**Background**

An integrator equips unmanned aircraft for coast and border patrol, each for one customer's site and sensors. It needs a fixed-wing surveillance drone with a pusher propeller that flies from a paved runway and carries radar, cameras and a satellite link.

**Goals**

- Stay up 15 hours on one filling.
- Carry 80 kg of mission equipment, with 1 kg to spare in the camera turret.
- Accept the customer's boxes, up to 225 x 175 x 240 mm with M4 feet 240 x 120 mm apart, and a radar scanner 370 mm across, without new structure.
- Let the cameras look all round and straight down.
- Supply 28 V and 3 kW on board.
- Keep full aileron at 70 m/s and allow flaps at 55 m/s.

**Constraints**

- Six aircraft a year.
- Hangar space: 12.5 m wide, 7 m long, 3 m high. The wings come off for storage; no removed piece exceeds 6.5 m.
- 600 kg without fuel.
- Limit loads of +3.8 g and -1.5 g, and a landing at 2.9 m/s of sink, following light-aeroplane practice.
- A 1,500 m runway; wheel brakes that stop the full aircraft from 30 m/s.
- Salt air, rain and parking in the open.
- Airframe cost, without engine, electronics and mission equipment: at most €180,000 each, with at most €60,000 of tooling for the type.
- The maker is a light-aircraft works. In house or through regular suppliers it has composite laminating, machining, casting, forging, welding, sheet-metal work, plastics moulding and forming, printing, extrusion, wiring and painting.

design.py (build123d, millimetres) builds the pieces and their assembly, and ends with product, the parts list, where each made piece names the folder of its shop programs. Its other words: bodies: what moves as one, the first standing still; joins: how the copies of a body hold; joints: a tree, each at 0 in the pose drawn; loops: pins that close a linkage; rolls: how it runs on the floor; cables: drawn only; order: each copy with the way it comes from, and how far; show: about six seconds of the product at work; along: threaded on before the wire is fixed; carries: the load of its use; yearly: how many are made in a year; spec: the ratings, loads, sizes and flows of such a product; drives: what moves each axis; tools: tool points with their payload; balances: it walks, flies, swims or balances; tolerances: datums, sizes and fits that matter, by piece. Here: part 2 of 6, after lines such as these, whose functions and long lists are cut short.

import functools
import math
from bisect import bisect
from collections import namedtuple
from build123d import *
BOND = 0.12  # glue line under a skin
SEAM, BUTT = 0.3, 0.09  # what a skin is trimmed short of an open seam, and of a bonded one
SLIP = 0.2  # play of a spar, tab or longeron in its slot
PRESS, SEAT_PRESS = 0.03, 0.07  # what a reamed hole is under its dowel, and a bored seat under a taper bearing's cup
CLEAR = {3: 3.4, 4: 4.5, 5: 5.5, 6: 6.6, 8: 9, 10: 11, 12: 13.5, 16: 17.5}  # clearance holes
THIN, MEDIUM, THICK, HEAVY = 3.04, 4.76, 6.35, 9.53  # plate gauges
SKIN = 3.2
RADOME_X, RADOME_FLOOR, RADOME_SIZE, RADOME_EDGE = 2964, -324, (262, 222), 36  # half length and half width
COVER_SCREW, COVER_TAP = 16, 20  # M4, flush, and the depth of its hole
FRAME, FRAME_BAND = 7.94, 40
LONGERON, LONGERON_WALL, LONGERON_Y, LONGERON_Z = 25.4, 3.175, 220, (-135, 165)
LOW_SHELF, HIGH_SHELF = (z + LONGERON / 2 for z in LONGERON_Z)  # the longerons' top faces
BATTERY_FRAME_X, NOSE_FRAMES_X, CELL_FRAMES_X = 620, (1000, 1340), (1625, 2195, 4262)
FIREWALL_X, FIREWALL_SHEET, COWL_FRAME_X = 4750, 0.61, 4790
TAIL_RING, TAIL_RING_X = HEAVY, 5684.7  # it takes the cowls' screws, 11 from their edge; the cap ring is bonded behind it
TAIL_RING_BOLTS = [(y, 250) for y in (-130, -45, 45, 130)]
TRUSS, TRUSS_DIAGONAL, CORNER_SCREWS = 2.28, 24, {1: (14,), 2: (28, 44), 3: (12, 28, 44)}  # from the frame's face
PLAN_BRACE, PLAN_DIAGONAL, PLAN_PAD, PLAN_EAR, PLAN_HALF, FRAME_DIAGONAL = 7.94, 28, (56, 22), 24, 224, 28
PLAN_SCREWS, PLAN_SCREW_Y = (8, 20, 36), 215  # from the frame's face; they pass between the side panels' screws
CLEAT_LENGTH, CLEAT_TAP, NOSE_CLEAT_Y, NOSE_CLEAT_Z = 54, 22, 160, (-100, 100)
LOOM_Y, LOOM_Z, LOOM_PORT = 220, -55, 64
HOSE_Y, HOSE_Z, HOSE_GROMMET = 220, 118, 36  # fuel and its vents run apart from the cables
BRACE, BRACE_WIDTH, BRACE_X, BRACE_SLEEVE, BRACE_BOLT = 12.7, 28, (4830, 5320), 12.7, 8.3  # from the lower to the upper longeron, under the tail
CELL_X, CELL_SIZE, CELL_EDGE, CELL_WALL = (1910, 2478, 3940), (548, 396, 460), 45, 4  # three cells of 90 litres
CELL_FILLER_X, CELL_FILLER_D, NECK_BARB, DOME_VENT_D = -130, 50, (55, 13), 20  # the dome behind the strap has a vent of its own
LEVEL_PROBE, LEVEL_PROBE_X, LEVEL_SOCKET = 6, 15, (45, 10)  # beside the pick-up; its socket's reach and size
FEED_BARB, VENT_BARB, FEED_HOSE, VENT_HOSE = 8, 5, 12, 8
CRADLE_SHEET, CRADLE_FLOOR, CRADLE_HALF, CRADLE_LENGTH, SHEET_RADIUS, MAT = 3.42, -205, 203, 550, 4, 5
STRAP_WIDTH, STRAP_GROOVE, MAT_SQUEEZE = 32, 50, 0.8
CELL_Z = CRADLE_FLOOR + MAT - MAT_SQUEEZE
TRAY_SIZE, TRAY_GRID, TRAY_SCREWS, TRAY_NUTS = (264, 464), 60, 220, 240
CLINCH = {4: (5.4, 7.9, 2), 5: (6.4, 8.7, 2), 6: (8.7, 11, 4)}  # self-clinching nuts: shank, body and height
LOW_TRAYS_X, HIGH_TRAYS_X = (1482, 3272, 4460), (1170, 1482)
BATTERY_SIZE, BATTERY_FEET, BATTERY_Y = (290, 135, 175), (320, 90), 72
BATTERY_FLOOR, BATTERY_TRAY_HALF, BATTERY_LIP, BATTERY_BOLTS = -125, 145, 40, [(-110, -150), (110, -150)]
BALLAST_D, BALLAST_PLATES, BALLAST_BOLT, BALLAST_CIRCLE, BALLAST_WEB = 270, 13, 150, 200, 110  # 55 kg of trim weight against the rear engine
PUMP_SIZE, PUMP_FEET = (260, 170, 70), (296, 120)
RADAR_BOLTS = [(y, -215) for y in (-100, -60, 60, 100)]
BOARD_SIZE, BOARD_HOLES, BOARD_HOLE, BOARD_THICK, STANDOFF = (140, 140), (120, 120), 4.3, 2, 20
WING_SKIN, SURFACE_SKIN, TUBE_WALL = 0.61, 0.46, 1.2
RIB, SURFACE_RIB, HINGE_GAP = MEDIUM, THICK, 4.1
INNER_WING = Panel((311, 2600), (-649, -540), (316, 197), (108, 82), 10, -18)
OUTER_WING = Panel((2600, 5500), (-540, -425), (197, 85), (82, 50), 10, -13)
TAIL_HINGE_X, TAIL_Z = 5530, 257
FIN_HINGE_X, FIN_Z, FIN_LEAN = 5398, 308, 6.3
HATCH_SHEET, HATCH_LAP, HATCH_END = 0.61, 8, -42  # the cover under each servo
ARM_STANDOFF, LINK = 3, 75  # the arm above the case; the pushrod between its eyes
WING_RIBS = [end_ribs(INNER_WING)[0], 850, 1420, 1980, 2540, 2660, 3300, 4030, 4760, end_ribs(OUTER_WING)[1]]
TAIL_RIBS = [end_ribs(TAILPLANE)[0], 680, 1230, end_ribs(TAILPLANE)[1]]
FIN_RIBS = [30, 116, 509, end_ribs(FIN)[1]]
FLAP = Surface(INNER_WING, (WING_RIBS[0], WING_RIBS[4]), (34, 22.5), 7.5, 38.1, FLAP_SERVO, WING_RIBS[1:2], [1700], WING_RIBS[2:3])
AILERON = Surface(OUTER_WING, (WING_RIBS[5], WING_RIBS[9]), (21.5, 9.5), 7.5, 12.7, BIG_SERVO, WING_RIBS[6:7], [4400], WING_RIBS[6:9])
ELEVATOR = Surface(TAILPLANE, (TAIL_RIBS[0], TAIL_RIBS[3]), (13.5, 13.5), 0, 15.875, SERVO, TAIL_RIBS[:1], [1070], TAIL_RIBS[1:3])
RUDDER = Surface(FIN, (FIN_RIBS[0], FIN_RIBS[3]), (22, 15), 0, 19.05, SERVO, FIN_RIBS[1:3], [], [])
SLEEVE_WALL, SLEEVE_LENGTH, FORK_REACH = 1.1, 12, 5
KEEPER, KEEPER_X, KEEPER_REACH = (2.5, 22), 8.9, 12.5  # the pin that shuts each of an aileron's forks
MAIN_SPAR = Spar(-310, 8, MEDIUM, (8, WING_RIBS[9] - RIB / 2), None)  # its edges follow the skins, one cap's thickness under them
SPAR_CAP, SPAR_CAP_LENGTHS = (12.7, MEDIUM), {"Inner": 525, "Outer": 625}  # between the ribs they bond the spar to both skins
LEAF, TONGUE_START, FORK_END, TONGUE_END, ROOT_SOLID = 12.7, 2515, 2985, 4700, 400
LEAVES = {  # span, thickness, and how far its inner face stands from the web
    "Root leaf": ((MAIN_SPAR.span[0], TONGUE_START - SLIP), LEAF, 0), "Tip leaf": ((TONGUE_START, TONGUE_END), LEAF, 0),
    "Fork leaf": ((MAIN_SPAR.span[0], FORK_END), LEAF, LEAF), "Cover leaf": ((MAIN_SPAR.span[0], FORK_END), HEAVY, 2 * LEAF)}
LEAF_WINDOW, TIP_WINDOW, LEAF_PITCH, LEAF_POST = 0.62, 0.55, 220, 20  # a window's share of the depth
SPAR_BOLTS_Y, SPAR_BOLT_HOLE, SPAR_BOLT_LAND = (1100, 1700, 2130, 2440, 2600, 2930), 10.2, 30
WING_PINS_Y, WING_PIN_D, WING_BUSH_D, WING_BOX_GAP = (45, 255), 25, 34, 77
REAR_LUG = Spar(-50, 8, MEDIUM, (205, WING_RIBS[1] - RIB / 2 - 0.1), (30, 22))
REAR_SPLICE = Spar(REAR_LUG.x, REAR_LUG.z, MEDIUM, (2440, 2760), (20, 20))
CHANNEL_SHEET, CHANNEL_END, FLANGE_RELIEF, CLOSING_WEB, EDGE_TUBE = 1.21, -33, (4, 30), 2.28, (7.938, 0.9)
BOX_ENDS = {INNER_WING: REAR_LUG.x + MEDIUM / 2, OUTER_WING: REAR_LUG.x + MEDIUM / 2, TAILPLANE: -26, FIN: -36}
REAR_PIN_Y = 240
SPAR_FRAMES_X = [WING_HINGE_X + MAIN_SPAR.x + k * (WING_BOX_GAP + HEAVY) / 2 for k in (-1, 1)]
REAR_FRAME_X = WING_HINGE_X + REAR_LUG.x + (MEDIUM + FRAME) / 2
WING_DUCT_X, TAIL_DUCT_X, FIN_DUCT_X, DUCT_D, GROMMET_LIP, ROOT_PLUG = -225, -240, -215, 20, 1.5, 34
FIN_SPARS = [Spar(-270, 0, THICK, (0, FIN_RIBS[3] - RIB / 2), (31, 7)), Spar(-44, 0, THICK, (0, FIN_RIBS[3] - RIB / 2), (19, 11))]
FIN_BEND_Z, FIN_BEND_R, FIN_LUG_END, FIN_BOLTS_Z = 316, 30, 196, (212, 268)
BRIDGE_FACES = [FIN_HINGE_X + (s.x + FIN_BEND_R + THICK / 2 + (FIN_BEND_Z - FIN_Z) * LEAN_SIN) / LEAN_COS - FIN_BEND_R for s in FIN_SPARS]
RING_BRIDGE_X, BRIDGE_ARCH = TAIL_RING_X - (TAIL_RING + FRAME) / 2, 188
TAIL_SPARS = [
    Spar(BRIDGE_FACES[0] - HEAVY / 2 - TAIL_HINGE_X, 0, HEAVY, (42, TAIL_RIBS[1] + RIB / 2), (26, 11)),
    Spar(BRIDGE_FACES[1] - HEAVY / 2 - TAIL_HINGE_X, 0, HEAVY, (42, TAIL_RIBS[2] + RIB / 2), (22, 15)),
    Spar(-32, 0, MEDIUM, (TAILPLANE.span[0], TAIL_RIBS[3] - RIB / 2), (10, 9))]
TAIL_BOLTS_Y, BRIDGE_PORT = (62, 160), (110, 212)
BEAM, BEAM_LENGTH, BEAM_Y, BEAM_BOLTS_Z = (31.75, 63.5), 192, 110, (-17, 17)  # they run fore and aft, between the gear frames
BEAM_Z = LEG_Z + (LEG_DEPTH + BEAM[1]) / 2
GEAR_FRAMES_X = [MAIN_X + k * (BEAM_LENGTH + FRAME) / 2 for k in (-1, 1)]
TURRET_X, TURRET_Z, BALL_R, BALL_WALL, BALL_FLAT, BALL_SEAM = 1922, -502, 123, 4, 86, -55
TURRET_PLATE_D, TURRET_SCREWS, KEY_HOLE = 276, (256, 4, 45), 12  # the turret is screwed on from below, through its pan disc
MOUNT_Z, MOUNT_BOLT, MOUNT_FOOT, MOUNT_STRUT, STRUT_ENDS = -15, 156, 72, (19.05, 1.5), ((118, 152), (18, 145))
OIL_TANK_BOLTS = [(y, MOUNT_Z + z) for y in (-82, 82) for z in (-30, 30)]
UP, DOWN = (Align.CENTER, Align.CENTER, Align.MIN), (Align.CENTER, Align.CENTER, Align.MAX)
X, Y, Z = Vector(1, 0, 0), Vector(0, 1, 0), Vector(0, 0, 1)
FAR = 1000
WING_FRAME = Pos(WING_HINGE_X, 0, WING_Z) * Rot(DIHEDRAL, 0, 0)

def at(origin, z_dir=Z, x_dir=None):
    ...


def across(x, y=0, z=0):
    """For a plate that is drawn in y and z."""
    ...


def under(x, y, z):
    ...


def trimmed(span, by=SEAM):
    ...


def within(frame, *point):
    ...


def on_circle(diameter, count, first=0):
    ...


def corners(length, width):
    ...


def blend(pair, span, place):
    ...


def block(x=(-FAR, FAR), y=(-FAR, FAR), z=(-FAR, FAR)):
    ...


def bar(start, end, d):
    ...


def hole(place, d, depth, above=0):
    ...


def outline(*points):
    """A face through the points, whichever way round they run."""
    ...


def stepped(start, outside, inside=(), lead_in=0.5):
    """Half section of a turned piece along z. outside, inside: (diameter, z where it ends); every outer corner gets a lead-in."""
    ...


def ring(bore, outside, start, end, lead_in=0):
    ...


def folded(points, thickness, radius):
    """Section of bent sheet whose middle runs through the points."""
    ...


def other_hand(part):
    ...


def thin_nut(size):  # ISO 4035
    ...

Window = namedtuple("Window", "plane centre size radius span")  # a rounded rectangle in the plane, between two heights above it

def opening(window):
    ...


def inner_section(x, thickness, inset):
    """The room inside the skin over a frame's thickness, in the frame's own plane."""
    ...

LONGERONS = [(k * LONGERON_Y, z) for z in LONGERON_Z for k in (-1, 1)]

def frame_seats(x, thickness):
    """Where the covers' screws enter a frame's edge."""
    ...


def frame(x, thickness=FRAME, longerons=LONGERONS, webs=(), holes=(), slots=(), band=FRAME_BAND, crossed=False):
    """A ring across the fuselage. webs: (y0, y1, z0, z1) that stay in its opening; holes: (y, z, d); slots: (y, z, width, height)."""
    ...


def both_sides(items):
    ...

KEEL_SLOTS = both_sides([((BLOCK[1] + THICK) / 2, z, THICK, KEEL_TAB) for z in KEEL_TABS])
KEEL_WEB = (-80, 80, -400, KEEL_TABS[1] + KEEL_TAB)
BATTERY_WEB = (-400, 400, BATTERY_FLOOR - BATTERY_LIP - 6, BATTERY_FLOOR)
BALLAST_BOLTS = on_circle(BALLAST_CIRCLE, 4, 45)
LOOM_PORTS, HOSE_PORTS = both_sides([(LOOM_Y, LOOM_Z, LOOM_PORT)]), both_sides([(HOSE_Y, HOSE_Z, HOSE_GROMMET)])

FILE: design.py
LOOM_WEBS = [(k * (LOOM_Y - 48), k * 400, LOOM_Z - 55, LOOM_Z + 48) for k in (-1, 1)]  # they carry the looms in grommets
INNER_CLEATS = both_sides([(LONGERON_Y - LONGERON, z) for z in LONGERON_Z])
OUTER_CLEATS = both_sides([(LONGERON_Y + LONGERON, LONGERON_Z[1])])
NOSE_CLEATS = [both_sides([(NOSE_CLEAT_Y, z) for z in heights]) for heights in (NOSE_CLEAT_Z, LONGERON_Z)]


def cleat_holes(places):
    return [(*p, CLEAR[8]) for p in places]


def cleat_webs(places):
    return [(y - math.copysign(20, y), math.copysign(400, y), z - 32, z + 32) for y, z in places]


def wing_point(y, z):
    p = within(WING_FRAME, 0, y, z)
    return p.Y, p.Z


def make_battery_frame():
    holes = [(*p, CLEAR[6]) for p in BATTERY_BOLTS] + [(*p, CLEAR[10]) for p in BALLAST_BOLTS] + cleat_holes(NOSE_CLEATS[0])
    return frame(BATTERY_FRAME_X, FRAME, (), [BATTERY_WEB, (-BALLAST_WEB, BALLAST_WEB, -400, 400), *cleat_webs(NOSE_CLEATS[0])], holes)


def make_ballast_plate():
    return disc(BALLAST_D, HEAVY, [(*p, CLEAR[10]) for p in BALLAST_BOLTS])


def make_front_nose_frame():
    holes = [(*p, 6) for p in BATTERY_BOLTS] + [(0, -245, 30)] + cleat_holes(NOSE_CLEATS[1] + INNER_CLEATS)
    return frame(NOSE_FRAMES_X[0], webs=[KEEL_WEB, BATTERY_WEB, *cleat_webs(NOSE_CLEATS[1])], holes=holes, slots=KEEL_SLOTS)


def make_rear_nose_frame():
    return frame(NOSE_FRAMES_X[1], webs=[KEEL_WEB, (-400, 400, -165, -125), *LOOM_WEBS], holes=[(0, -245, 30), *LOOM_PORTS], slots=KEEL_SLOTS)


def cell_frame(k):
    return frame(CELL_FRAMES_X[k], webs=[(-400, 400, 10, 50)] + LOOM_WEBS * (k > 0), holes=LOOM_PORTS * (k > 0))


def make_front_cell_frame():
    return cell_frame(0)


def make_middle_cell_frame():
    return cell_frame(1)


def make_rear_cell_frame():
    return cell_frame(2)


def spar_frame(k, holes=()):
    """The two spar frames are the wing's centre box: four reamed pin holes in each, in a web that takes the root moment at 200 MPa."""
    pins = both_sides([(*wing_point(y, MAIN_SPAR.z), WING_PIN_D) for y in WING_PINS_Y])
    webs = [(-400, 400, -60, 150), (-400, -170, -400, 400), (170, 400, -400, 400), (-400, 400, -400, -195)]
    return frame(SPAR_FRAMES_X[k], HEAVY, webs=webs, holes=pins + LOOM_PORTS + HOSE_PORTS + list(holes))


def make_front_spar_frame():
    return spar_frame(0)


def make_rear_spar_frame():
    return spar_frame(1, [(*p, 6) for p in RADAR_BOLTS])


def make_drag_frame():
    y, z = wing_point(REAR_PIN_Y, REAR_LUG.z)
    return frame(REAR_FRAME_X, webs=[(-400, 400, z - 28, z + 28), *LOOM_WEBS], holes=both_sides([(y, z, 12.2)]) + LOOM_PORTS)


def gear_frame(k):
    """Solid below the beams' tops, for a landing on one wheel; the front one is cross-braced above them."""
    holes = both_sides([(BEAM_Y, BEAM_Z + z, 12.2) for z in BEAM_BOLTS_Z]) + [(0, -180, 90)] + LOOM_PORTS * k
    return frame(GEAR_FRAMES_X[k], webs=[(-400, 400, -400, BEAM_Z + 38)] + LOOM_WEBS * k, holes=holes, crossed=k == 0)


def make_front_gear_frame():
    return gear_frame(0)


def make_rear_gear_frame():
    return gear_frame(1)


MOUNT_BOLTS = [(y, MOUNT_Z + z) for y, z in corners(2 * MOUNT_BOLT, 2 * MOUNT_BOLT)]
FIREWALL_PORTS = LOOM_PORTS + [(-HOSE_Y, HOSE_Z, DUCT_D)]  # their grommets are potted with fire sealant round the cables, which is left out
FIREWALL_HOLES = [(*p, CLEAR[10]) for p in MOUNT_BOLTS] + cleat_holes(INNER_CLEATS) + FIREWALL_PORTS


def make_firewall_frame():
    webs = [(-400, 400, MOUNT_Z - 48, MOUNT_Z + 48), (-400, -MOUNT_BOLT + 28, -400, 400), (MOUNT_BOLT - 28, 400, -400, 400)]
    return frame(FIREWALL_X, webs=webs, holes=FIREWALL_HOLES + [(*p, 6) for p in OIL_TANK_BOLTS])


def make_firewall():
    with BuildPart() as sheet:
        with BuildSketch():
            add(inner_section(FIREWALL_X, FRAME, SKIN + 1.5))
            with Locations(*LONGERONS):
                Rectangle(LONGERON + 1, LONGERON + 1, mode=Mode.SUBTRACT)
            for y, z, d in FIREWALL_HOLES + [(*p, CLEAR[6]) for p in OIL_TANK_BOLTS]:
                with Locations((y, z)):
                    Circle(d / 2, mode=Mode.SUBTRACT)
        extrude(amount=FIREWALL_SHEET / 2, both=True)
    return sheet.part


def make_cowl_frame():
    return frame(COWL_FRAME_X, webs=[(k * 205, k * 400, -175, -105) for k in (-1, 1)], band=32)


def make_tail_ring():
    return frame(TAIL_RING_X, TAIL_RING, (), [(-400, 400, TAIL_RING_BOLTS[0][1] - 14, 400)], [(*p, 6) for p in TAIL_RING_BOLTS], band=24)


def make_cap_ring():
    return frame(TAIL_RING_X + TAIL_RING, TAIL_RING, (), band=14)


def bridge(x, holes):
    """A plate over the engine that stands on the two upper longerons and carries the tail."""
    with BuildPart() as plate:
        with BuildSketch():
            add(inner_section(x, FRAME, SKIN + BOND))
            foot = LONGERON_Z[1] - 28
            add(outline((-FAR, -FAR), (FAR, -FAR), (FAR, foot), (195, foot), (175, BRIDGE_ARCH), (-175, BRIDGE_ARCH), (-195, foot), (-FAR, foot)),
                mode=Mode.SUBTRACT)
            with Locations(*LONGERONS[2:]):
                Rectangle(LONGERON + SLIP, LONGERON + SLIP, mode=Mode.SUBTRACT)
            for y, z, d in holes + cleat_holes(OUTER_CLEATS):
                with Locations((y, z)):
                    Circle(d / 2, mode=Mode.SUBTRACT)
        extrude(amount=FRAME / 2, both=True)
        for seat in frame_seats(x, FRAME):
            add(hole(seat, 4, COVER_TAP, SKIN), mode=Mode.SUBTRACT)  # tapped M4
    return plate.part


TAIL_BOLT_HOLES = both_sides([(y, TAIL_Z, 8.2) for y in TAIL_BOLTS_Y]) + [(0, z, 8.2) for z in FIN_BOLTS_Z]


def make_front_bridge():
    return bridge(BRIDGE_FACES[0] + FRAME / 2, TAIL_BOLT_HOLES + both_sides([(*BRIDGE_PORT, 26)]))


def make_rear_bridge():
    return bridge(BRIDGE_FACES[1] + FRAME / 2, TAIL_BOLT_HOLES)


def make_ring_bridge():
    return bridge(RING_BRIDGE_X, [(*p, CLEAR[6]) for p in TAIL_RING_BOLTS])


LONGERON_START = NOSE_FRAMES_X[0] - FRAME / 2
LONGERON_LENGTHS = [x - LONGERON_START for x in (BRACE_X[0] + 24, RING_BRIDGE_X + FRAME / 2)]
BRACE_SEATS = [at((x - LONGERON_START, LONGERON / 2, 0), Y) for x in BRACE_X]
BRACE_RUN = Vector(BRACE_X[1] - BRACE_X[0], 0, LONGERON_Z[1] - LONGERON_Z[0])


# A bay: the faces of its frames, the panel's thickness, the screws in its front and rear corners, and the longerons' heights there
Bay = namedtuple("Bay", "ends thick screws heights", defaults=(TRUSS, (1, 1), (LONGERON_Z, LONGERON_Z)))


def between(front, rear):
    return [x + k * (HEAVY if x in SPAR_FRAMES_X else FRAME) / 2 for x, k in ((front, 1), (rear, -1))]


BAYS = {
    "Nose truss": Bay(between(BATTERY_FRAME_X, NOSE_FRAMES_X[0]), MEDIUM, (2, 2), (NOSE_CLEAT_Z, LONGERON_Z)),
    "Steering bay truss": Bay(between(*NOSE_FRAMES_X), TRUSS, (2, 1)),
    "Radar bay truss": Bay(between(NOSE_FRAMES_X[1], CELL_FRAMES_X[0])),
    "Front cell truss": Bay(between(*CELL_FRAMES_X[:2])),
    "Middle cell truss": Bay(between(CELL_FRAMES_X[1], SPAR_FRAMES_X[0])),
    "Wing bay truss": Bay(between(SPAR_FRAMES_X[1], REAR_FRAME_X), MEDIUM, (2, 2)),  # on the inside, and only screwed: the wing pins pass here
    "Modem bay truss": Bay(between(REAR_FRAME_X, GEAR_FRAMES_X[0]), MEDIUM, (2, 2)),
    "Gear bay panel": Bay(between(*GEAR_FRAMES_X), MEDIUM, (3, 3)),  # solid: it takes the wheels' drag, 31 kN of shear
    "Rear cell truss": Bay(between(GEAR_FRAMES_X[1], CELL_FRAMES_X[2])),
    "Firewall truss": Bay(between(CELL_FRAMES_X[2], FIREWALL_X), TRUSS, (1, 2))}
PLAN_BAYS = {f"{bay} bay brace": BAYS[f"{bay} bay truss"].ends for bay in ("Wing", "Modem")}
CLEAT_FACES = [(BAYS["Steering bay truss"].ends[0], 1), (BAYS["Firewall truss"].ends[1], -1)]  # a frame's face, and the way its cleats stand
BRIDGE_CLEAT_FACES = [(x + FRAME, 1) for x in BRIDGE_FACES] + [(RING_BRIDGE_X - FRAME / 2, -1)]


def bay_screws(bay):
    return [(x + way * inset, z) for x, way, count, heights in zip(bay.ends, (1, -1), bay.screws, bay.heights) for inset in CORNER_SCREWS[count] for z in heights]


def cleat_stations(faces):
    return [x + way * inset for x, way in faces for inset in CORNER_SCREWS[2]]


def side_truss(name):
    bay = BAYS[name]
    (front, rear), reach = trimmed(bay.ends, SLIP / 2), LONGERON / 2
    (low, high), (rear_low, rear_high) = bay.heights
    with BuildPart() as panel:
        with BuildSketch():
            lower, upper = ([(front, a), (front + CLEAT_LENGTH, a), (rear - CLEAT_LENGTH, b), (rear, b)] for a, b in ((low, rear_low), (high, rear_high)))
            if name == "Gear bay panel":
                add(outline((front, low - reach), (rear, low - reach), (rear, high + reach), (front, high + reach)))
                with Locations(((front + rear) / 2, (low + high) / 2)):
                    Circle(50, mode=Mode.SUBTRACT)
                with Locations((rear, LOOM_Z)):  # room for the grommet's lip
                    RectangleRounded(4 * GROMMET_LIP, LOOM_PORT + 12, 2, mode=Mode.SUBTRACT)
            else:
                for chord in (lower, upper):
                    add(outline(*[(x, z - reach) for x, z in chord], *[(x, z + reach) for x, z in chord[::-1]]))
                inset = CORNER_SCREWS[1][0] + 4
                for start, end in ((Vector(front + inset, low), Vector(rear - inset, rear_high)), (Vector(front + inset, high), Vector(rear - inset, rear_low))):
                    SlotCenterPoint((start + end) / 2, end, TRUSS_DIAGONAL)
            with Locations(*bay_screws(bay)):
                Circle(3.1, mode=Mode.SUBTRACT)
        extrude(amount=bay.thick / 2, both=True)
    return panel.part


def make_nose_truss():
    return side_truss("Nose truss")


def make_steering_bay_truss():
    return side_truss("Steering bay truss")


def make_radar_bay_truss():
    return side_truss("Radar bay truss")


def make_front_cell_truss():
    return side_truss("Front cell truss")


def make_middle_cell_truss():
    return side_truss("Middle cell truss")


def make_wing_bay_truss():
    return side_truss("Wing bay truss")


def make_modem_bay_truss():
    return side_truss("Modem bay truss")


def make_gear_bay_panel():
    return side_truss("Gear bay panel")


def make_rear_cell_truss():
    return side_truss("Rear cell truss")


def make_firewall_truss():
    return side_truss("Firewall truss")


def plan_stations(name):
    return [x + way * inset for x, way in zip(PLAN_BAYS[name], (1, -1)) for inset in PLAN_SCREWS]


def plan_brace(name, ears=()):
    """A cross from corner to corner of a bay, flat on the longerons; its origin is the bay's middle. ears: for a case's M4 screws."""
    front, rear = PLAN_BAYS[name]
    length = rear - front - SLIP
    with BuildPart() as brace:
        with BuildSketch():
            for k in (-1, 1):
                SlotCenterPoint((0, 0), ((rear - front) / 2 - PLAN_SCREWS[1], k * PLAN_SCREW_Y), PLAN_DIAGONAL)
            with GridLocations(length - PLAN_PAD[0], 2 * PLAN_HALF - PLAN_PAD[1], 2, 2):
                Rectangle(*PLAN_PAD)
            Rectangle(length, 2 * PLAN_HALF, mode=Mode.INTERSECT)
            for ear in ears:
                with Locations(ear):
                    Circle(PLAN_EAR / 2)
        extrude(amount=PLAN_BRACE / 2, both=True)
        fillet([edge for edge in brace.edges().filter_by(Axis.Z) if abs(edge.center().Y) < PLAN_HALF - 1], 3)
        screws = [(x - (front + rear) / 2, k * PLAN_SCREW_Y) for x in plan_stations(name) for k in (-1, 1)]
        add([hole(Pos(*p, PLAN_BRACE / 2), d, PLAN_BRACE) for places, d in ((screws, 6.2), (ears, CLEAR[4])) for p in places], mode=Mode.SUBTRACT)
    return brace.part


def make_wing_bay_brace():
    return plan_brace("Wing bay brace")


def make_modem_bay_brace():
    """The upper one carries the satellite antenna."""
    return plan_brace("Modem bay brace", corners(*EQUIPMENT["Satellite antenna"].feet))


def make_frame_cleat():
    """Its end lies on z = 0, against a frame: M8 there, and two M6 across it."""
    with BuildPart() as cleat:
        Box(LONGERON, LONGERON, CLEAT_LENGTH, align=UP)
        add([hole(under(0, 0, 0), 8, CLEAT_TAP)] + [hole(at((0, LONGERON / 2, z), Y), 6, LONGERON) for z in CORNER_SCREWS[2]], mode=Mode.SUBTRACT)
    return cleat.part


def side_holes(level):
    """(place, diameter) across a longeron: tapped M6 for the panels, and plain where the screw goes on into a cleat."""
    plain = cleat_stations(CLEAT_FACES + BRIDGE_CLEAT_FACES * level)
    tapped_at = {x for name, bay in BAYS.items() if name != "Nose truss" for x, _ in bay_screws(bay)} - set(plain)
    return [(at((x - LONGERON_START, LONGERON / 2, 0), Y), d) for stations, d in ((sorted(tapped_at), 6), (plain, 6.2)) for x in stations]


PLAN_SEATS = [Pos(x - LONGERON_START, PLAN_SCREW_Y - LONGERON_Y, LONGERON / 2) for name in PLAN_BAYS for x in plan_stations(name)]


def longeron(level, stations):
    """The right one; the left one is the same, turned over."""
    with BuildPart() as section:
        with BuildSketch(Plane.YZ):
            Rectangle(LONGERON, LONGERON)
            Rectangle(LONGERON - 2 * LONGERON_WALL, LONGERON - 2 * LONGERON_WALL, mode=Mode.SUBTRACT)
        extrude(amount=LONGERON_LENGTHS[level])
        add([hole(Pos(x - LONGERON_START, 0, LONGERON / 2), 5, LONGERON) for x in stations], mode=Mode.SUBTRACT)  # tapped M5 through both walls
        add([hole(seat, 6, LONGERON) for seat in PLAN_SEATS], mode=Mode.SUBTRACT)  # tapped M6 through both walls
        add([hole(place, d, LONGERON) for place, d in side_holes(level) + [(BRACE_SEATS[level], BRACE_SLEEVE + 0.1)]], mode=Mode.SUBTRACT)
    return section.part


def tray_stations(trays):
    return [x + k * TRAY_SCREWS / 2 for x in trays for k in (-1, 1)]


LOWER_TAPS, UPPER_TAPS = tray_stations(LOW_TRAYS_X), tray_stations(HIGH_TRAYS_X) + list(CELL_X)


def make_lower_longeron():
    return longeron(0, LOWER_TAPS)


def make_upper_longeron():
    return longeron(1, UPPER_TAPS)


def make_tail_brace():
    with BuildPart() as brace:
        with BuildSketch():
            SlotCenterToCenter(BRACE_RUN.length, BRACE_WIDTH)
            with GridLocations(BRACE_RUN.length, 0, 2, 1):
                Circle(BRACE_BOLT / 2, mode=Mode.SUBTRACT)
        extrude(amount=BRACE / 2, both=True)
    return brace.part


def make_brace_sleeve():
    """It keeps the brace's bolt from crushing the longeron."""
    return ring(BRACE_BOLT, BRACE_SLEEVE, 0, LONGERON)


# ================================================================ fuel and equipment
CRADLE_SECTION = [(k * y, z) for k in (-1, 1) for y, z in (
    (LONGERON_Y + LONGERON / 2, LOW_SHELF + CRADLE_SHEET / 2), (CRADLE_HALF - CRADLE_SHEET / 2, LOW_SHELF + CRADLE_SHEET / 2),
    (CRADLE_HALF - CRADLE_SHEET / 2, CRADLE_FLOOR - CRADLE_SHEET / 2))[::-k]]
CRADLE_HOLES = ([(TURRET_X - CELL_X[0] + x, y, CLINCH[5][0]) for x, y in on_circle(*TURRET_SCREWS)]
                + [(*p, CLINCH[4][0]) for p in corners(*PUMP_FEET)])


def make_cell_cradle():
    """A hat section between the lower longerons, with clinch nuts for the turret and the fuel pumps, which come off from below."""
    with BuildPart() as cradle:
        extrude(Plane.YZ * folded(CRADLE_SECTION, CRADLE_SHEET, SHEET_RADIUS), CRADLE_LENGTH / 2, both=True)
        add([hole(Pos(x, y, CRADLE_FLOOR), d, CRADLE_SHEET) for x, y, d in CRADLE_HOLES], mode=Mode.SUBTRACT)
    return cradle.part


def make_cell_mat():
    with BuildPart() as mat:
        with BuildSketch():
            RectangleRounded(CELL_SIZE[0] - 40, CELL_SIZE[1] - 30, 20)
            RectangleRounded(130, 130, 20, mode=Mode.SUBTRACT)
            with Locations(*[(x, y) for x, y, _ in CRADLE_HOLES]):
                Circle(7, mode=Mode.SUBTRACT)
        extrude(amount=MAT / 2, both=True)
    return mat.part


def cell_body(inset):
    """It stands on z = 0; the strap lies in the groove across its top."""
    length, width, height = CELL_SIZE
    floor = HIGH_SHELF - CELL_Z
    with BuildPart() as cell:
        with Locations((0, 0, inset)):
            Box(length - 2 * inset, width - 2 * inset, height - 2 * inset, align=UP)
        fillet(cell.edges(), CELL_EDGE - inset)
        with BuildSketch(Plane.XZ):
            with Locations((0, floor - inset + 100)):
                RectangleRounded(STRAP_GROOVE + 2 * inset, 200, 8 + inset)
        extrude(amount=width, both=True, mode=Mode.SUBTRACT)
        fillet(cell.edges(Select.NEW), 12 - inset)
    return cell.part


def make_fuel_cell():
    with BuildPart() as cell:
        add(cell_body(0))
        add(cell_body(CELL_WALL), mode=Mode.SUBTRACT)
        add([hole(Pos(k * CELL_FILLER_X, 0, CELL_SIZE[2]), d, 3 * CELL_WALL) for k, d in ((1, CELL_FILLER_D), (-1, DOME_VENT_D))], mode=Mode.SUBTRACT)
    return cell.part


def make_filler_neck():
    with BuildPart() as neck:
        revolve(stepped(20 - CELL_SIZE[2], [(14, -12), (CELL_FILLER_D - SLIP, 0), (80, 4), (64, 24)]), Axis.Z)  # pick-up, spigot, flange and cap
        add([bar((0, 0, NECK_BARB[1]), (0, k * NECK_BARB[0], NECK_BARB[1]), d) for k, d in ((-1, FEED_BARB), (1, VENT_BARB))])
        add([bar((LEVEL_PROBE_X, 0, 0), (LEVEL_PROBE_X, 0, 20 - CELL_SIZE[2]), LEVEL_PROBE),
             bar((0, 0, NECK_BARB[1]), (LEVEL_SOCKET[0], 0, NECK_BARB[1]), LEVEL_SOCKET[1])])
    return neck.part


def make_dome_vent():
    with BuildPart() as valve:
        revolve(stepped(-12, [(DOME_VENT_D - SLIP, 0), (40, 4), (24, 20)]), Axis.Z)
        add(bar((0, 0, NECK_BARB[1]), (0, 30, NECK_BARB[1]), VENT_BARB))
    return valve.part


def make_rear_cell_vent():
    """A dome vent with the rear cell's second pick-up."""
    with BuildPart() as valve:
        revolve(stepped(20 - CELL_SIZE[2], [(14, -12), (DOME_VENT_D - SLIP, 0), (40, 4), (24, 20)]), Axis.Z)
        add([bar((0, 0, NECK_BARB[1]), (0, k * 30, NECK_BARB[1]), d) for k, d in ((-1, FEED_BARB), (1, VENT_BARB))])
    return valve.part


def make_cell_strap():
    with BuildPart() as strap:
        with BuildSketch():
            RectangleRounded(STRAP_WIDTH, 2 * LONGERON_Y + LONGERON, 5)
            with GridLocations(0, 2 * LONGERON_Y, 1, 2):
                Circle(CLEAR[5] / 2, mode=Mode.SUBTRACT)
        extrude(amount=HEAVY / 2, both=True)
    return strap.part


def make_equipment_tray():
    with BuildPart() as tray:
        with BuildSketch():
            RectangleRounded(*TRAY_SIZE, 8)
            with GridLocations(TRAY_GRID, TRAY_GRID, 4, 6):
                Circle(CLEAR[4] / 2, mode=Mode.SUBTRACT)
            with GridLocations(TRAY_NUTS, TRAY_GRID, 2, 6):
                Circle(CLINCH[4][0] / 2, mode=Mode.SUBTRACT)
            with GridLocations(TRAY_GRID, TRAY_GRID, 3, 5):
                Circle(18, mode=Mode.SUBTRACT)
            with Locations(*corners(TRAY_SCREWS, 2 * LONGERON_Y)):
                Circle(CLEAR[5] / 2, mode=Mode.SUBTRACT)
        extrude(amount=THIN / 2, both=True)
    return tray.part


BATTERY_BAY = BAYS["Nose truss"].ends
BATTERY_X, BATTERY_TRAY_LENGTH = sum(BATTERY_BAY) / 2, BATTERY_BAY[1] - BATTERY_BAY[0]
BATTERY_SECTION = [(k * (BATTERY_TRAY_LENGTH - THIN) / 2, z) for k in (-1, 1) for z in (-BATTERY_LIP, -THIN / 2)[::-k]]
BATTERY_HOLES, TRAY_RADIUS = [(x, y + k * BATTERY_Y) for x, y in corners(*BATTERY_FEET) for k in (-1, 1)], 4


def make_battery_tray():
    """Its top lies on z = 0, its two lips hang down against the frames."""
    with BuildPart() as tray:
        extrude(Plane.XZ * folded(BATTERY_SECTION, THIN, TRAY_RADIUS), BATTERY_TRAY_HALF, both=True)
        add([hole(Pos(*p), CLINCH[6][0], THIN) for p in BATTERY_HOLES], mode=Mode.SUBTRACT)
        add([bar((-FAR, y, z - BATTERY_FLOOR), (FAR, y, z - BATTERY_FLOOR), CLEAR[6]) for y, z in BATTERY_BOLTS], mode=Mode.SUBTRACT)
    return tray.part


Unit = namedtuple("Unit", "bought size feet kilograms finish thread sockets", defaults=(4, 3))
EQUIPMENT = {
    "Battery": Unit("lithium battery 26 V 50 Ah with 150 A fuse, protection board and thermistor", BATTERY_SIZE, BATTERY_FEET, 13, "dark blue plastic", 6),
    "Radar processor": Unit("radar transmitter and processor with fan 28 V 450 W", (225, 175, 240), (TRAY_NUTS, 120), 17, "black paint"),
    "Mission computer": Unit("mission computer with Ethernet switch and fan 28 V 150 W", (225, 175, 240), (TRAY_NUTS, 120), 14, "dark grey paint"),
    "Flight computer": Unit("flight computer with air data sensors 28 V 15 W", (205, 90, 62), (180, 60), 1.8, "blue anodised aluminium"),
    "Navigation unit": Unit("inertial unit with two satellite receivers 28 V 18 W", (205, 105, 90), (180, 60), 4, "gold anodised aluminium"),
    "Link radio": Unit("data link radio 28 V 90 W", (205, 160, 72), (180, 120), 4.5, "dark grey paint"),
    "Transponder": Unit("transponder and radio altimeter 28 V 30 W", (205, 160, 60), (180, 120), 3, "black paint"),
    "Satellite modem": Unit("satellite modem and amplifier with fan 28 V 200 W", (225, 175, 170), (TRAY_NUTS, 120), 11, "dark grey paint"),
    "Satellite antenna": Unit("flat satellite antenna with pedestal 28 V 60 W", (250, 250, 150), (180, 180), 10, "white plastic"),
    "Brake pump": Unit("electric master cylinder with reservoir 28 V 60 W", (205, 100, 110), (TRAY_NUTS, 60), 2.5, "aluminium"),
    "Generator regulator": Unit("generator regulator with bus fuses and contactors 28 V 3 kW, sealed", (225, 165, 110), (TRAY_NUTS, 120), 4.5, "black paint"),
    "Fuel pump module": Unit("two fuel pumps 28 V 40 W with filter, four cell valves and shut-off valve", PUMP_SIZE, PUMP_FEET, 3.2, "aluminium", sockets=7)}
FLANGED = [name for name, unit in EQUIPMENT.items() if unit.feet[0] > unit.size[0]]  # they are screwed on from their own side
PLUG_PITCHES, PLUG_REACH, UNIT_THREAD, UNIT_FLANGE = {3: 34, 7: 23}, 12, 10, 4  # by the number of sockets
FACING_FORWARD = ("Mission computer", "Radar processor")  # their plugs have room there, away from the fuel cell

def equipment(name):
    """A sealed case on z = 0, flanged or tapped from below, with cooling ribs on top and round sockets on its aft face."""
    unit = EQUIPMENT[name]
    length, width, height = unit.size
    with BuildPart() as case:
        with BuildSketch():
            RectangleRounded(length, width, 6)
        extrude(amount=height)
        with Locations((0, 0, height)):
            with GridLocations(0, width / 7, 1, 6):
                Box(length - 24, width / 14, 6, align=DOWN, mode=Mode.SUBTRACT)
        with Locations(across(length / 2, 0, height / 2)):
            with GridLocations(PLUG_PITCHES[unit.sockets], 0, unit.sockets, 1):
                Cylinder(10, PLUG_REACH, align=UP)
        if name in FLANGED:
            Box(unit.feet[0] + 16, width, UNIT_FLANGE, align=UP)
        with Locations(*corners(*unit.feet)):
            Cylinder((CLEAR[unit.thread] if name in FLANGED else unit.thread) / 2, UNIT_THREAD + 2, align=UP, mode=Mode.SUBTRACT)
    return case.part


def make_radar_antenna():
    """Its flange lies on x = 0, against the rear spar frame; the array hangs in the radome."""
    middle, z = RADOME_X - SPAR_FRAMES_X[1] - HEAVY / 2, RADAR_BOLTS[0][1]
    with BuildPart() as radar:
        add(block((0, 10), (-115, 115), (z - 38, z + 20)))
        add(block((0, middle), (-45, 45), (z - 38, z - 16)))
        add(bar((middle, 0, z + 40), (middle, 0, RADOME_FLOOR + 40), 84))
        add(bar((middle, 0, RADOME_FLOOR + 12), (middle, 0, RADOME_FLOOR + 48), 370))
        add([bar((0, y, z), (10, y, z), CLEAR[6]) for y, z in RADAR_BOLTS], mode=Mode.SUBTRACT)
    return radar.part


def make_servo_board():
    with BuildPart() as board:
        with BuildSketch():
            Rectangle(*BOARD_SIZE)
            with Locations(*corners(*BOARD_HOLES)):
                Circle(BOARD_HOLE / 2, mode=Mode.SUBTRACT)
        extrude(amount=BOARD_THICK)
    return board.part


def make_standoff():
    with BuildPart() as standoff:
        with BuildSketch():
            RegularPolygon(3.5, 6, major_radius=False)
            Circle(2, mode=Mode.SUBTRACT)
        extrude(amount=STANDOFF)
    return standoff.part


# ================================================================ wings and tail
def half_thickness(s):
    """Of a NACA four-digit section of unit thickness, at the share s of its chord."""
    return 1.4845 * math.sqrt(s) - 0.63 * s - 1.758 * s ** 2 + 1.4215 * s ** 3 - 0.5075 * s ** 4


def aerofoil_point(panel, y, u):
    """u runs from 1 (upper trailing edge) through 0 (the nose) to -1."""
    lead, trail, thick = (blend(pair, panel.span, y) for pair in (panel.lead, panel.trail, panel.thick))
    s = u * u
    return Vector(lead + s * (trail - lead), y, 4 * panel.camber * s * (1 - s) + math.copysign(thick * half_thickness(s), u))


def aerofoil_height(panel, x, y, side):
    lead, trail = (blend(pair, panel.span, y) for pair in (panel.lead, panel.trail))
    return aerofoil_point(panel, y, side * math.sqrt(min(max((x - lead) / (trail - lead), 0), 1))).Z


@functools.cache
def end_points(panel, y, inset, reach):
    points = []
    for k in range(-24, 25):
        u = -reach * k / 24
        chordwise = aerofoil_point(panel, y, u + 1e-4) - aerofoil_point(panel, y, u - 1e-4)
        normal = chordwise.cross(aerofoil_point(panel, y + 1, u) - aerofoil_point(panel, y, u)).normalized()
        points.append(aerofoil_point(panel, y, u) - Vector(normal.X, 0, normal.Z) * inset / (1 - normal.Y ** 2))
    return points


def aerofoil(panel, y, inset, reach=0.95):
    points = [blend(pair, panel.span, y) for pair in zip(*(end_points(panel, end, inset, reach) for end in panel.span))]
    return Wire([Edge.make_spline(points, parameters=list(range(len(points)))), Edge.make_line(points[-1], points[0])])


def panel_body(panel, inset):
    return Solid.make_loft([aerofoil(panel, y, inset) for y in (panel.span[0] - 20, panel.span[1] + 20)], ruled=True)


def arm_place(surface, rib):
    """The middle of the servo's arm, and of the horn, along the span."""
    return rib + RIB / 2 + surface.servo.height + ARM_STANDOFF + THICK / 2


def arm_slot(surface, rib):
    return Window(Plane.XY, (-LINK - 8 * (surface is FLAP), arm_place(surface, rib)), (66, 12), 5, (-70, -2))


def hatch_side(surface):
    return 1 if surface is RUDDER else -1


def hatch_window(surface, rib):
    """The servo comes out through it; inboard of the rib it leaves room for a key."""
    front = surface.servo.nose - surface.servo.length - LINK - 4
    start, end = rib + (14 if rib == surface.hinges[0] else -60), rib + surface.servo.height + 40
    return Window(Plane.XY, ((front + HATCH_END) / 2, (start + end) / 2), (HATCH_END - front, end - start), 6, sorted((2 * hatch_side(surface), 70 * hatch_side(surface))))


def panel_windows(surface, side):
    """Each servo's hatch, the slot for its arm where the hatch doesn't hold that, and the notch for its horn."""
    notches = [Window(Plane.XY, (surface.panel.edge, arm_place(surface, y)), (28, 12), 5, (-70, -2)) for y in surface.servo_ribs]
    if side == hatch_side(surface):
        return [hatch_window(surface, y) for y in surface.servo_ribs] + notches * (side < 0)
    return ([arm_slot(surface, y) for y in surface.servo_ribs] + notches) * (side < 0)


def hatch(surface):
    """A thin cover that laps its window, and is stuck on with a sealant that peels."""
    window, slot = (shape(surface, surface.servo_ribs[0]) for shape in (hatch_window, arm_slot))
    with BuildPart() as cover:
        with BuildSketch():
            RectangleRounded(*(size + 2 * HATCH_LAP for size in window.size), HATCH_LAP)
            if hatch_side(surface) < 0:
                with Locations(Vector(slot.centre) - Vector(window.centre)):
                    RectangleRounded(*slot.size, slot.radius, mode=Mode.SUBTRACT)
        extrude(amount=HATCH_SHEET / 2, both=True)
    return cover.part


def make_flap_hatch():
    return hatch(FLAP)


def make_aileron_hatch():
    return hatch(AILERON)


def make_elevator_hatch():
    return hatch(ELEVATOR)


def make_rudder_hatch():
    return hatch(RUDDER)


FIN_ROOT = Window(Plane.XY.rotated((0, 0, FIN_LEAN)), (-200, -60), (900, 120), 6, (-70, 70))  # the fin's skins end level, on the deck


@functools.cache
def panel_skin(surface_name, side):
    """The upper (1) or lower (-1) skin of a right-hand panel."""
    surface = SURFACES[surface_name]
    panel = surface.panel
    with BuildPart() as skin:
        add(panel_body(panel, 0))
        add(block((-FAR, panel.edge), trimmed(panel.span), trimmed((0, side * 200), BUTT)), mode=Mode.INTERSECT)
        add(panel_body(panel, WING_SKIN), mode=Mode.SUBTRACT)
        for window in panel_windows(surface, side) + [FIN_ROOT] * (surface is RUDDER):
            add(opening(window).transform_geometry(Matrix()), mode=Mode.SUBTRACT)
    return skin.part


SURFACES = {"flap": FLAP, "aileron": AILERON, "elevator": ELEVATOR, "rudder": RUDDER}


def surface_span(surface):
    return surface.hinges[0] + RIB / 2 + HINGE_GAP, surface.hinges[1] - RIB / 2 - HINGE_GAP


def surface_sizes(surface, y):
    """The nose radius and the chord behind the hinge."""
    return blend(surface.nose, surface.hinges, y), blend(surface.panel.trail, surface.panel.span, y)


def surface_frame(surface):
    """A control surface is symmetric about the plane from its hinge line to the trailing edge."""
    return Pos(0, 0, surface.rise) * Rot(0, math.degrees(math.atan2(surface.rise, sum(surface.panel.trail) / 2)), 0)


def flank(surface, y, inset):
    """The nose radius, and the unit normal of the flat flank that runs from it to the trailing edge."""
    radius, chord = surface_sizes(surface, y)
    return radius - inset, (radius / chord, math.sqrt(1 - (radius / chord) ** 2))


def surface_body(surface, inset, side):
    """One half, which runs on a little past the parting plane."""
    sections = []
    for y in (surface.hinges[0] - 20, surface.hinges[1] + 20):
        r, (aft, up) = flank(surface, y, inset)
        nose, crown, tangent = (-r, y, 0), (-0.6 * r, y, side * 0.8 * r), (r * aft, y, side * r * up)
        tail = [((r + 3 * up) / aft, y, -3 * side), (-r, y, -3 * side)]
        sections.append(Wire([Edge.make_three_point_arc(nose, crown, tangent), *Wire.make_polygon([tangent, *tail, nose], close=False).edges()]))
    return Solid.make_loft(sections, ruled=True)


HORN_BASE = 30


def surface_windows(surface, side):
    """The notch in the nose for each horn and each fork."""
    horns = [Window(Plane.XY, (-5, arm_place(surface, y)), (2 * HORN_BASE + 20, THICK + 1.5), 3.5, (-100, 0)) for y in surface.servo_ribs]
    radii = {y: round(surface_sizes(surface, y)[0]) for y in surface.forks}
    return horns * (side < 0) + [Window(Plane.XY, (-0.2 * r, y), (1.6 * r + 20, RIB + 6), 3.5, (-100, 100)) for y, r in radii.items()]


@functools.cache
def surface_skin(surface_name, side):
    surface = SURFACES[surface_name]
    with BuildPart() as skin:
        add(surface_body(surface, 0, side))
        add(block(y=surface_span(surface), z=trimmed((0, side * 200), BUTT)), mode=Mode.INTERSECT)
        add(surface_body(surface, SURFACE_SKIN, side), mode=Mode.SUBTRACT)
        for window in surface_windows(surface, side):
            add(opening(window), mode=Mode.SUBTRACT)
    return skin.part


def make_right_inner_wing_upper_skin():
    return panel_skin("flap", 1)


def make_left_inner_wing_upper_skin():
    return other_hand(panel_skin("flap", 1))


def make_right_flap_upper_skin():
    return surface_skin("flap", 1)


def make_left_flap_upper_skin():
    return other_hand(surface_skin("flap", 1))


def make_right_inner_wing_lower_skin():
    return panel_skin("flap", -1)


def make_left_inner_wing_lower_skin():
    return other_hand(panel_skin("flap", -1))


def make_right_flap_lower_skin():
    return surface_skin("flap", -1)


def make_left_flap_lower_skin():
    return other_hand(surface_skin("flap", -1))


def make_right_outer_wing_upper_skin():
    return panel_skin("aileron", 1)


def make_left_outer_wing_upper_skin():
    return other_hand(panel_skin("aileron", 1))


def make_right_aileron_upper_skin():
    return surface_skin("aileron", 1)


def make_left_aileron_upper_skin():
    return other_hand(surface_skin("aileron", 1))


def make_right_outer_wing_lower_skin():
    return panel_skin("aileron", -1)


def make_left_outer_wing_lower_skin():
    return other_hand(panel_skin("aileron", -1))


def make_right_aileron_lower_skin():
    return surface_skin("aileron", -1)


def make_left_aileron_lower_skin():
    return other_hand(surface_skin("aileron", -1))


def make_right_tailplane_upper_skin():
    return panel_skin("elevator", 1)


def make_left_tailplane_upper_skin():
    return other_hand(panel_skin("elevator", 1))


def make_right_elevator_upper_skin():
    return surface_skin("elevator", 1)


def make_left_elevator_upper_skin():
    return other_hand(surface_skin("elevator", 1))


def make_right_tailplane_lower_skin():
    return panel_skin("elevator", -1)


def make_left_tailplane_lower_skin():
    return other_hand(panel_skin("elevator", -1))


def make_right_elevator_lower_skin():
    return surface_skin("elevator", -1)


def make_left_elevator_lower_skin():
    return other_hand(surface_skin("elevator", -1))


def make_right_fin_skin():
    return other_hand(panel_skin("rudder", 1))


def make_right_rudder_skin():
    return other_hand(surface_skin("rudder", 1))


def make_left_fin_skin():
    return other_hand(panel_skin("rudder", -1))


def make_left_rudder_skin():
    return other_hand(surface_skin("rudder", -1))


def skin_room(panel, xs, y, below):
    """The lowest and the highest z of something that spans the xs, and keeps so far below both skins."""
    return [side * (min(side * aerofoil_height(panel, x, y, side) for x in xs) - WING_SKIN - below) for side in (-1, 1)]


def spar_edges(spar, y):
    if spar is not MAIN_SPAR:
        return [spar.z + side * blend(spar.half, spar.span, y) for side in (-1, 1)]
    panel = INNER_WING if y < INNER_WING.span[1] else OUTER_WING
    return skin_room(panel, [spar.x + k * SPAR_CAP[0] / 2 for k in (-1, 1)], max(y, WING_RIBS[0]), BOND + SPAR_CAP[1] + SPAR_GLUE)


def spar_half(spar, y):
    bottom, top = spar_edges(spar, y)
    return (top - bottom) / 2


def leaves_at(y):
    return [name for name, (span, _, _) in LEAVES.items() if span[0] < y < span[1]]


def stack_width(y):
    return MAIN_SPAR.thick + 2 * sum(LEAVES[name][1] for name in leaves_at(y))


def spar_slots(spars, y):
    """(x, z, width, height) of what passes through a rib whose inboard face is at y."""
    return [(s.x, sum(spar_edges(s, y)) / 2, stack_width(y) if s is MAIN_SPAR else s.thick, 2 * spar_half(s, y)) for s in spars if s.span[0] - 1 < y < s.span[1] - 1]


def servo_feet(servo):
    """The four tapped holes in a servo's back, from its shaft."""
    edge = 1.5 * servo.screw
    return [(x, k * (servo.thick / 2 - edge + 1)) for x in (servo.nose - edge, servo.nose - servo.length + edge) for k in (-1, 1)]


def fork_half(surface, y):
    """Half the height of a fork over its prongs."""
    return min(surface_sizes(surface, y)[0] - 1.5, surface.tube / 2 + SLEEVE_WALL + (5.15 if surface is FLAP else 3.65))


def edge_tube_ends(surface):
    """The nose tube runs between a panel's end ribs."""
    panel = surface.panel
    line = [end_points(panel, y, WING_SKIN + BOND + EDGE_TUBE[0] / 2, 0.95)[24] for y in panel.span]
    return [blend(line, panel.span, y) for y in (surface.hinges[0] + RIB, surface.hinges[1] - RIB)]


def keeper_seat(surface, y):
    """On a fork's upper prong, in the rib's own frame."""
    return at((KEEPER_X, surface.rise + fork_half(surface, y), 0), Y)


def rib(surface, y, spars, duct_x):
    """A rib of a fixed panel. The two at the ends of the control surface run on to the trailing edge and carry its hinges."""
    panel, outer = surface.panel, y + RIB / 2
    section = Plane.XZ.to_local_coords(Face(aerofoil(panel, outer, WING_SKIN + BOND)).moved(Pos(0, -outer, 0)))
    radius, chord = surface_sizes(surface, y)
    hinged = y in surface.hinges
    end = panel.edge if hinged else BOX_ENDS[panel] - SPAR_GLUE
    slots = spar_slots(spars, y - RIB / 2)
    holes = [(0, surface.rise, 8)] * hinged  # reamed for the hinge bush
    taken = [(x - width / 2 - 6, x + width / 2 + 6) for x, _, width, _ in slots]
    if y in surface.servo_ribs:
        holes += [(x - LINK, surface.rise + z, CLEAR[4]) for x, z in servo_feet(surface.servo)]
        taken.append((surface.servo.nose - surface.servo.length - LINK - 4, 0))
    if slots and (surface is not ELEVATOR or y in surface.servo_ribs) or surface is RUDDER:
        holes.append((duct_x, surface.rise, DUCT_D))
        taken.append((duct_x - DUCT_D / 2 - 6, duct_x + DUCT_D / 2 + 6))
    x = blend(panel.lead, panel.span, outer) + 22
    while slots and x < end:  # lightening holes wherever there is room
        top, bottom = (aerofoil_height(panel, x + 10, outer, side) for side in (1, -1))
        d = round(top - bottom - 24)
        if d >= 16 and x + d < end - 8 and all(x + d < a or x > b for a, b in taken):
            low, high = (aerofoil_height(panel, x + d, outer, side) for side in (-1, 1))
            d = min(d, round(high - low - 20))
            holes.append((x + d / 2, (top + bottom + low + high) / 4, d))
            x += d + 8
        x += 4
    with BuildPart() as plate:
        with BuildSketch():
            add(section if section.normal_at().Z > 0 else -section)
            add(outline((end, -200), (FAR, -200), (FAR, 200), (end, 200)), mode=Mode.SUBTRACT)
            if hinged:
                top, bottom = (aerofoil_height(panel, end, outer, side) - side * (WING_SKIN + 2 * BOND) for side in (1, -1))
                add(outline((end, bottom), (0, surface.rise - radius), (chord, -1), (chord, 1), (0, surface.rise + radius), (end, top)))
            if y in surface.forks:  # open to the rear: the surface's tube slides in
                reach = KEEPER_REACH if surface is AILERON else FORK_REACH
                add(outline(*[(x, surface.rise + k * fork_half(surface, y)) for x, k in ((end, -1), (reach, -1), (reach, 1), (end, 1))]))
                with Locations((20, surface.rise)):
                    SlotCenterToCenter(40, surface.tube + 2 * SLEEVE_WALL + 0.3, mode=Mode.SUBTRACT)
            if not hinged:  # notch for the nose tube
                root, tip = edge_tube_ends(surface)
                sweep_back = EDGE_TUBE[0] / 2 * ((tip - root).length / (tip.Y - root.Y) - 1)
                with Locations((blend((root.X, tip.X), (root.Y, tip.Y), outer) + sweep_back - 10, 0)):
                    SlotCenterToCenter(20, EDGE_TUBE[0] + SLIP, mode=Mode.SUBTRACT)
            for x, z, width, height in slots:
                with Locations((x, z)):
                    Rectangle(width + SLIP, height + SLIP, mode=Mode.SUBTRACT)
            for x, z, d in holes:
                with Locations((x, z)):
                    Circle(d / 2, mode=Mode.SUBTRACT)
        extrude(amount=RIB / 2, both=True)
        if surface is AILERON and y in surface.forks:
            add(hole(keeper_seat(surface, y), KEEPER[0] - PRESS, 2 * fork_half(surface, y)), mode=Mode.SUBTRACT)
    return plate.part


def wing_rib(k):
    return rib(FLAP if WING_RIBS[k] < INNER_WING.span[1] else AILERON, WING_RIBS[k], [MAIN_SPAR, REAR_LUG, REAR_SPLICE], WING_DUCT_X)


def tail_rib(k):
    return rib(ELEVATOR, TAIL_RIBS[k], TAIL_SPARS, TAIL_DUCT_X)


def fin_rib(k):
    return rib(RUDDER, FIN_RIBS[k], FIN_SPARS, FIN_DUCT_X)


def make_wing_rib_1():
    return wing_rib(0)


def make_wing_rib_2():
    return wing_rib(1)


def make_wing_rib_3():
    return wing_rib(2)


def make_wing_rib_4():
    return wing_rib(3)


def make_wing_rib_5():
    return wing_rib(4)


def make_wing_rib_6():
    return wing_rib(5)


def make_wing_rib_7():
    return wing_rib(6)


def make_wing_rib_8():
    return wing_rib(7)


def make_wing_rib_9():
    return wing_rib(8)


def make_wing_rib_10():
    return wing_rib(9)


def make_tail_rib_1():
    return tail_rib(0)


def make_tail_rib_2():
    return tail_rib(1)


def make_tail_rib_3():
    return tail_rib(2)


def make_tail_rib_4():
    return tail_rib(3)


def make_fin_rib_1():
    return fin_rib(0)


def make_fin_rib_2():
    return fin_rib(1)


def make_fin_rib_3():
    return fin_rib(2)


def make_fin_rib_4():
    return fin_rib(3)


def tapered_plate(edges, thickness, holes=(), windows=()):
    """Along x. edges: (x, bottom, top); holes: (x, d); windows: (x, y, length, height)."""
    with BuildPart() as plate:
        with BuildSketch():
            add(outline(*[(x, bottom) for x, bottom, _ in edges], *[(x, top) for x, _, top in edges[::-1]]))
            for x, d in holes:
                with Locations((x, 0)):
                    Circle(d / 2, mode=Mode.SUBTRACT)
            for x, y, length, height in windows:
                with Locations((x, y)):
                    SlotOverall(length, height, mode=Mode.SUBTRACT)
        extrude(amount=thickness / 2, both=True)
    return plate.part


def plate_edges(spar, stations):
    return [(y, *(z - spar.z for z in spar_edges(spar, y))) for y in stations]


SPAR_GLUE = 0.1
SPAR_HOLES = [(y, WING_BUSH_D + 0.3) for y in WING_PINS_Y] + [(y, SPAR_BOLT_HOLE) for y in SPAR_BOLTS_Y]


def leaf_windows(span, share):
    """Only the edges of a leaf work in bending: it is open but for the root, its ends, its bolts and short posts."""
    lands = [max(span[0] + 10, ROOT_SOLID)] + [y for y in SPAR_BOLTS_Y if span[0] < y < span[1]] + [span[1]]
    windows = []
    for start, end in ((a + SPAR_BOLT_LAND, b - SPAR_BOLT_LAND + LEAF_POST) for a, b in zip(lands, lands[1:]) if b - a > 150):
        count = math.ceil((end - start) / LEAF_PITCH)
        pitch = (end - start) / count
        for y in (start + (k + 1) * pitch for k in range(count)):
            middle = round(sum(spar_edges(MAIN_SPAR, y)) / 2 - MAIN_SPAR.z, 1)
            windows.append((y - (pitch + LEAF_POST) / 2, middle, pitch - LEAF_POST, round(2 * share * spar_half(MAIN_SPAR, y))))
    return windows


def spar_plate(span, thickness, windows=()):
    stations = [span[0], *(y for y in WING_RIBS if span[0] < y < span[1]), span[1]]
    return tapered_plate(plate_edges(MAIN_SPAR, stations), thickness, [(y, d) for y, d in SPAR_HOLES if span[0] < y < span[1]], windows)


def spar_leaf(name):
    span, thickness, _ = LEAVES[name]
    return spar_plate(span, thickness, leaf_windows(span, TIP_WINDOW if name == "Tip leaf" else LEAF_WINDOW))


def make_inner_spar_web():
    return spar_plate(LEAVES["Root leaf"][0], MAIN_SPAR.thick)


def make_outer_spar_web():
    return spar_plate((TONGUE_START, MAIN_SPAR.span[1]), MAIN_SPAR.thick)


def make_root_leaf():
    return spar_leaf("Root leaf")


def make_tip_leaf():
    return spar_leaf("Tip leaf")


def make_fork_leaf():
    return spar_leaf("Fork leaf")


def make_cover_leaf():
    return spar_leaf("Cover leaf")


def spar_cap(length):
    with BuildPart() as cap:
        Box(SPAR_CAP[0], length, SPAR_CAP[1])
    return cap.part


def make_inner_spar_cap():
    return spar_cap(SPAR_CAP_LENGTHS["Inner"])


def make_outer_spar_cap():
    return spar_cap(SPAR_CAP_LENGTHS["Outer"])


def make_wing_bush():
    return ring(WING_PIN_D, WING_BUSH_D, -WING_BOX_GAP / 2 + 0.2, WING_BOX_GAP / 2 - 0.2, 0.5)


WING_PIN_GRIP, WING_PIN_WASHER = WING_BOX_GAP + 2 * HEAVY, 4
WING_PIN_SHANK, WING_PIN_END, WING_PIN_HEAD, TOMMY_HOLE = WING_PIN_GRIP + 1, WING_PIN_GRIP + 17, (38, 14), 8
TOMMY_SEAT = at((WING_PIN_HEAD[0] / 2, 0, WING_PIN_HEAD[1] / 2), X)


def make_wing_pin():
    """Its head bears on z = 0, and is held by a tommy bar; its shank passes through both frames; M20 x 1.5 at the tip."""
    with BuildPart() as pin:
        revolve(stepped(-WING_PIN_END, [(20, -WING_PIN_SHANK), (WING_PIN_D - 0.04, 0), WING_PIN_HEAD], lead_in=1), Axis.Z)
        add(hole(TOMMY_SEAT, TOMMY_HOLE, WING_PIN_HEAD[0]), mode=Mode.SUBTRACT)
    return pin.part


def make_wing_pin_washer():  # ISO 7089, M24
    return ring(25, 44, 0, WING_PIN_WASHER)


def make_wing_pin_nut():
    return thin_nut(20)


def plain_spar(spar, holes=()):
    return tapered_plate(plate_edges(spar, spar.span), spar.thick, holes)


def make_rear_spar_lug():
    return plain_spar(REAR_LUG, [(REAR_PIN_Y, 12.2)])


def make_rear_spar_splice():
    return plain_spar(REAR_SPLICE)


def box_span(surface):
    return surface.hinges[0] + RIB / 2 + SPAR_GLUE, surface.hinges[1] - RIB / 2 - SPAR_GLUE


def fork_windows(surface):
    """(y, z, width, height) of the openings through which the forks reach their surface."""
    return [(y, surface.rise, RIB + 2 * SLIP, 2 * (fork_half(surface, y) + SLIP)) for y in surface.forks]


def channel_lines(surface):
    """At each end of a rear spar, the middle line of its section: lower flange, web, upper flange. Each flange has its skin's mean slope."""
    span, xs = box_span(surface), (BOX_ENDS[surface.panel] + CHANNEL_SHEET / 2, CHANNEL_END)
    stations, corners_at = [blend(span, (0, 8), k) for k in range(9)], {}
    for k, side in enumerate((-1, 1)):
        rows = [[skin_room(surface.panel, [x], y, BOND + CHANNEL_SHEET / 2)[k] for x in xs] for y in stations]
        drop = rows[4][1] - rows[4][0]
        room = [min(side * web, side * (edge - drop)) for web, edge in rows]
        sag = max(blend((room[0], room[-1]), span, y) - z for y, z in zip(stations, room))
        corners_at[side] = [[(xs[0], side * (z - sag)), (xs[1], side * (z - sag) + drop)] for z in (room[0], room[-1])]
    return [lower[::-1] + upper for lower, upper in zip(corners_at[-1], corners_at[1])]


def channel_windows(surface):
    """The forks' openings, and a relief slot through both flanges in each of the two middle bays."""
    ribs, (root, tip) = WING_RIBS[WING_RIBS.index(surface.hinges[0]):], channel_lines(surface)
    corner = lambda k, y: blend((root[k][1], tip[k][1]), box_span(surface), y)
    return fork_windows(surface) + [(y, round(corner(k, y) + side * (FLANGE_RELIEF[1] / 2 - 3), 1), *FLANGE_RELIEF)
                                    for y in (sum(ribs[1:3]) / 2, sum(ribs[2:4]) / 2) for k, side in ((1, -1), (2, 1))]


def rear_spar(surface):
    """A tapered channel, open to the rear."""
    with BuildPart() as channel:
        loft([Plane.XZ.offset(-y) * folded(line, CHANNEL_SHEET, CHANNEL_SHEET) for y, line in zip(box_span(surface), channel_lines(surface))], ruled=True)
        add([block(y=(y - width / 2, y + width / 2), z=(z - height / 2, z + height / 2)) for y, z, width, height in channel_windows(surface)], mode=Mode.SUBTRACT)
    return channel.part


def make_right_inner_rear_spar():
    return rear_spar(FLAP)


def make_left_inner_rear_spar():
    return other_hand(rear_spar(FLAP))


def make_left_outer_rear_spar():
    return other_hand(rear_spar(AILERON))


def make_right_outer_rear_spar():
    return rear_spar(AILERON)


def closing_web(surface):
    xs = (BOX_ENDS[surface.panel], BOX_ENDS[surface.panel] + CLOSING_WEB)
    stations = [blend(box_span(surface), (0, 16), k) for k in range(17)]
    with BuildPart() as web:
        add(tapered_plate([(y, *skin_room(surface.panel, xs, y, BOND)) for y in stations], CLOSING_WEB))
        for y, z, width, height in fork_windows(surface):
            with Locations((y, z)):
                Box(width, height, CLOSING_WEB, mode=Mode.SUBTRACT)
    return web.part


def make_tailplane_closing_web():
    return closing_web(ELEVATOR)


def make_fin_closing_web():
    return closing_web(RUDDER)
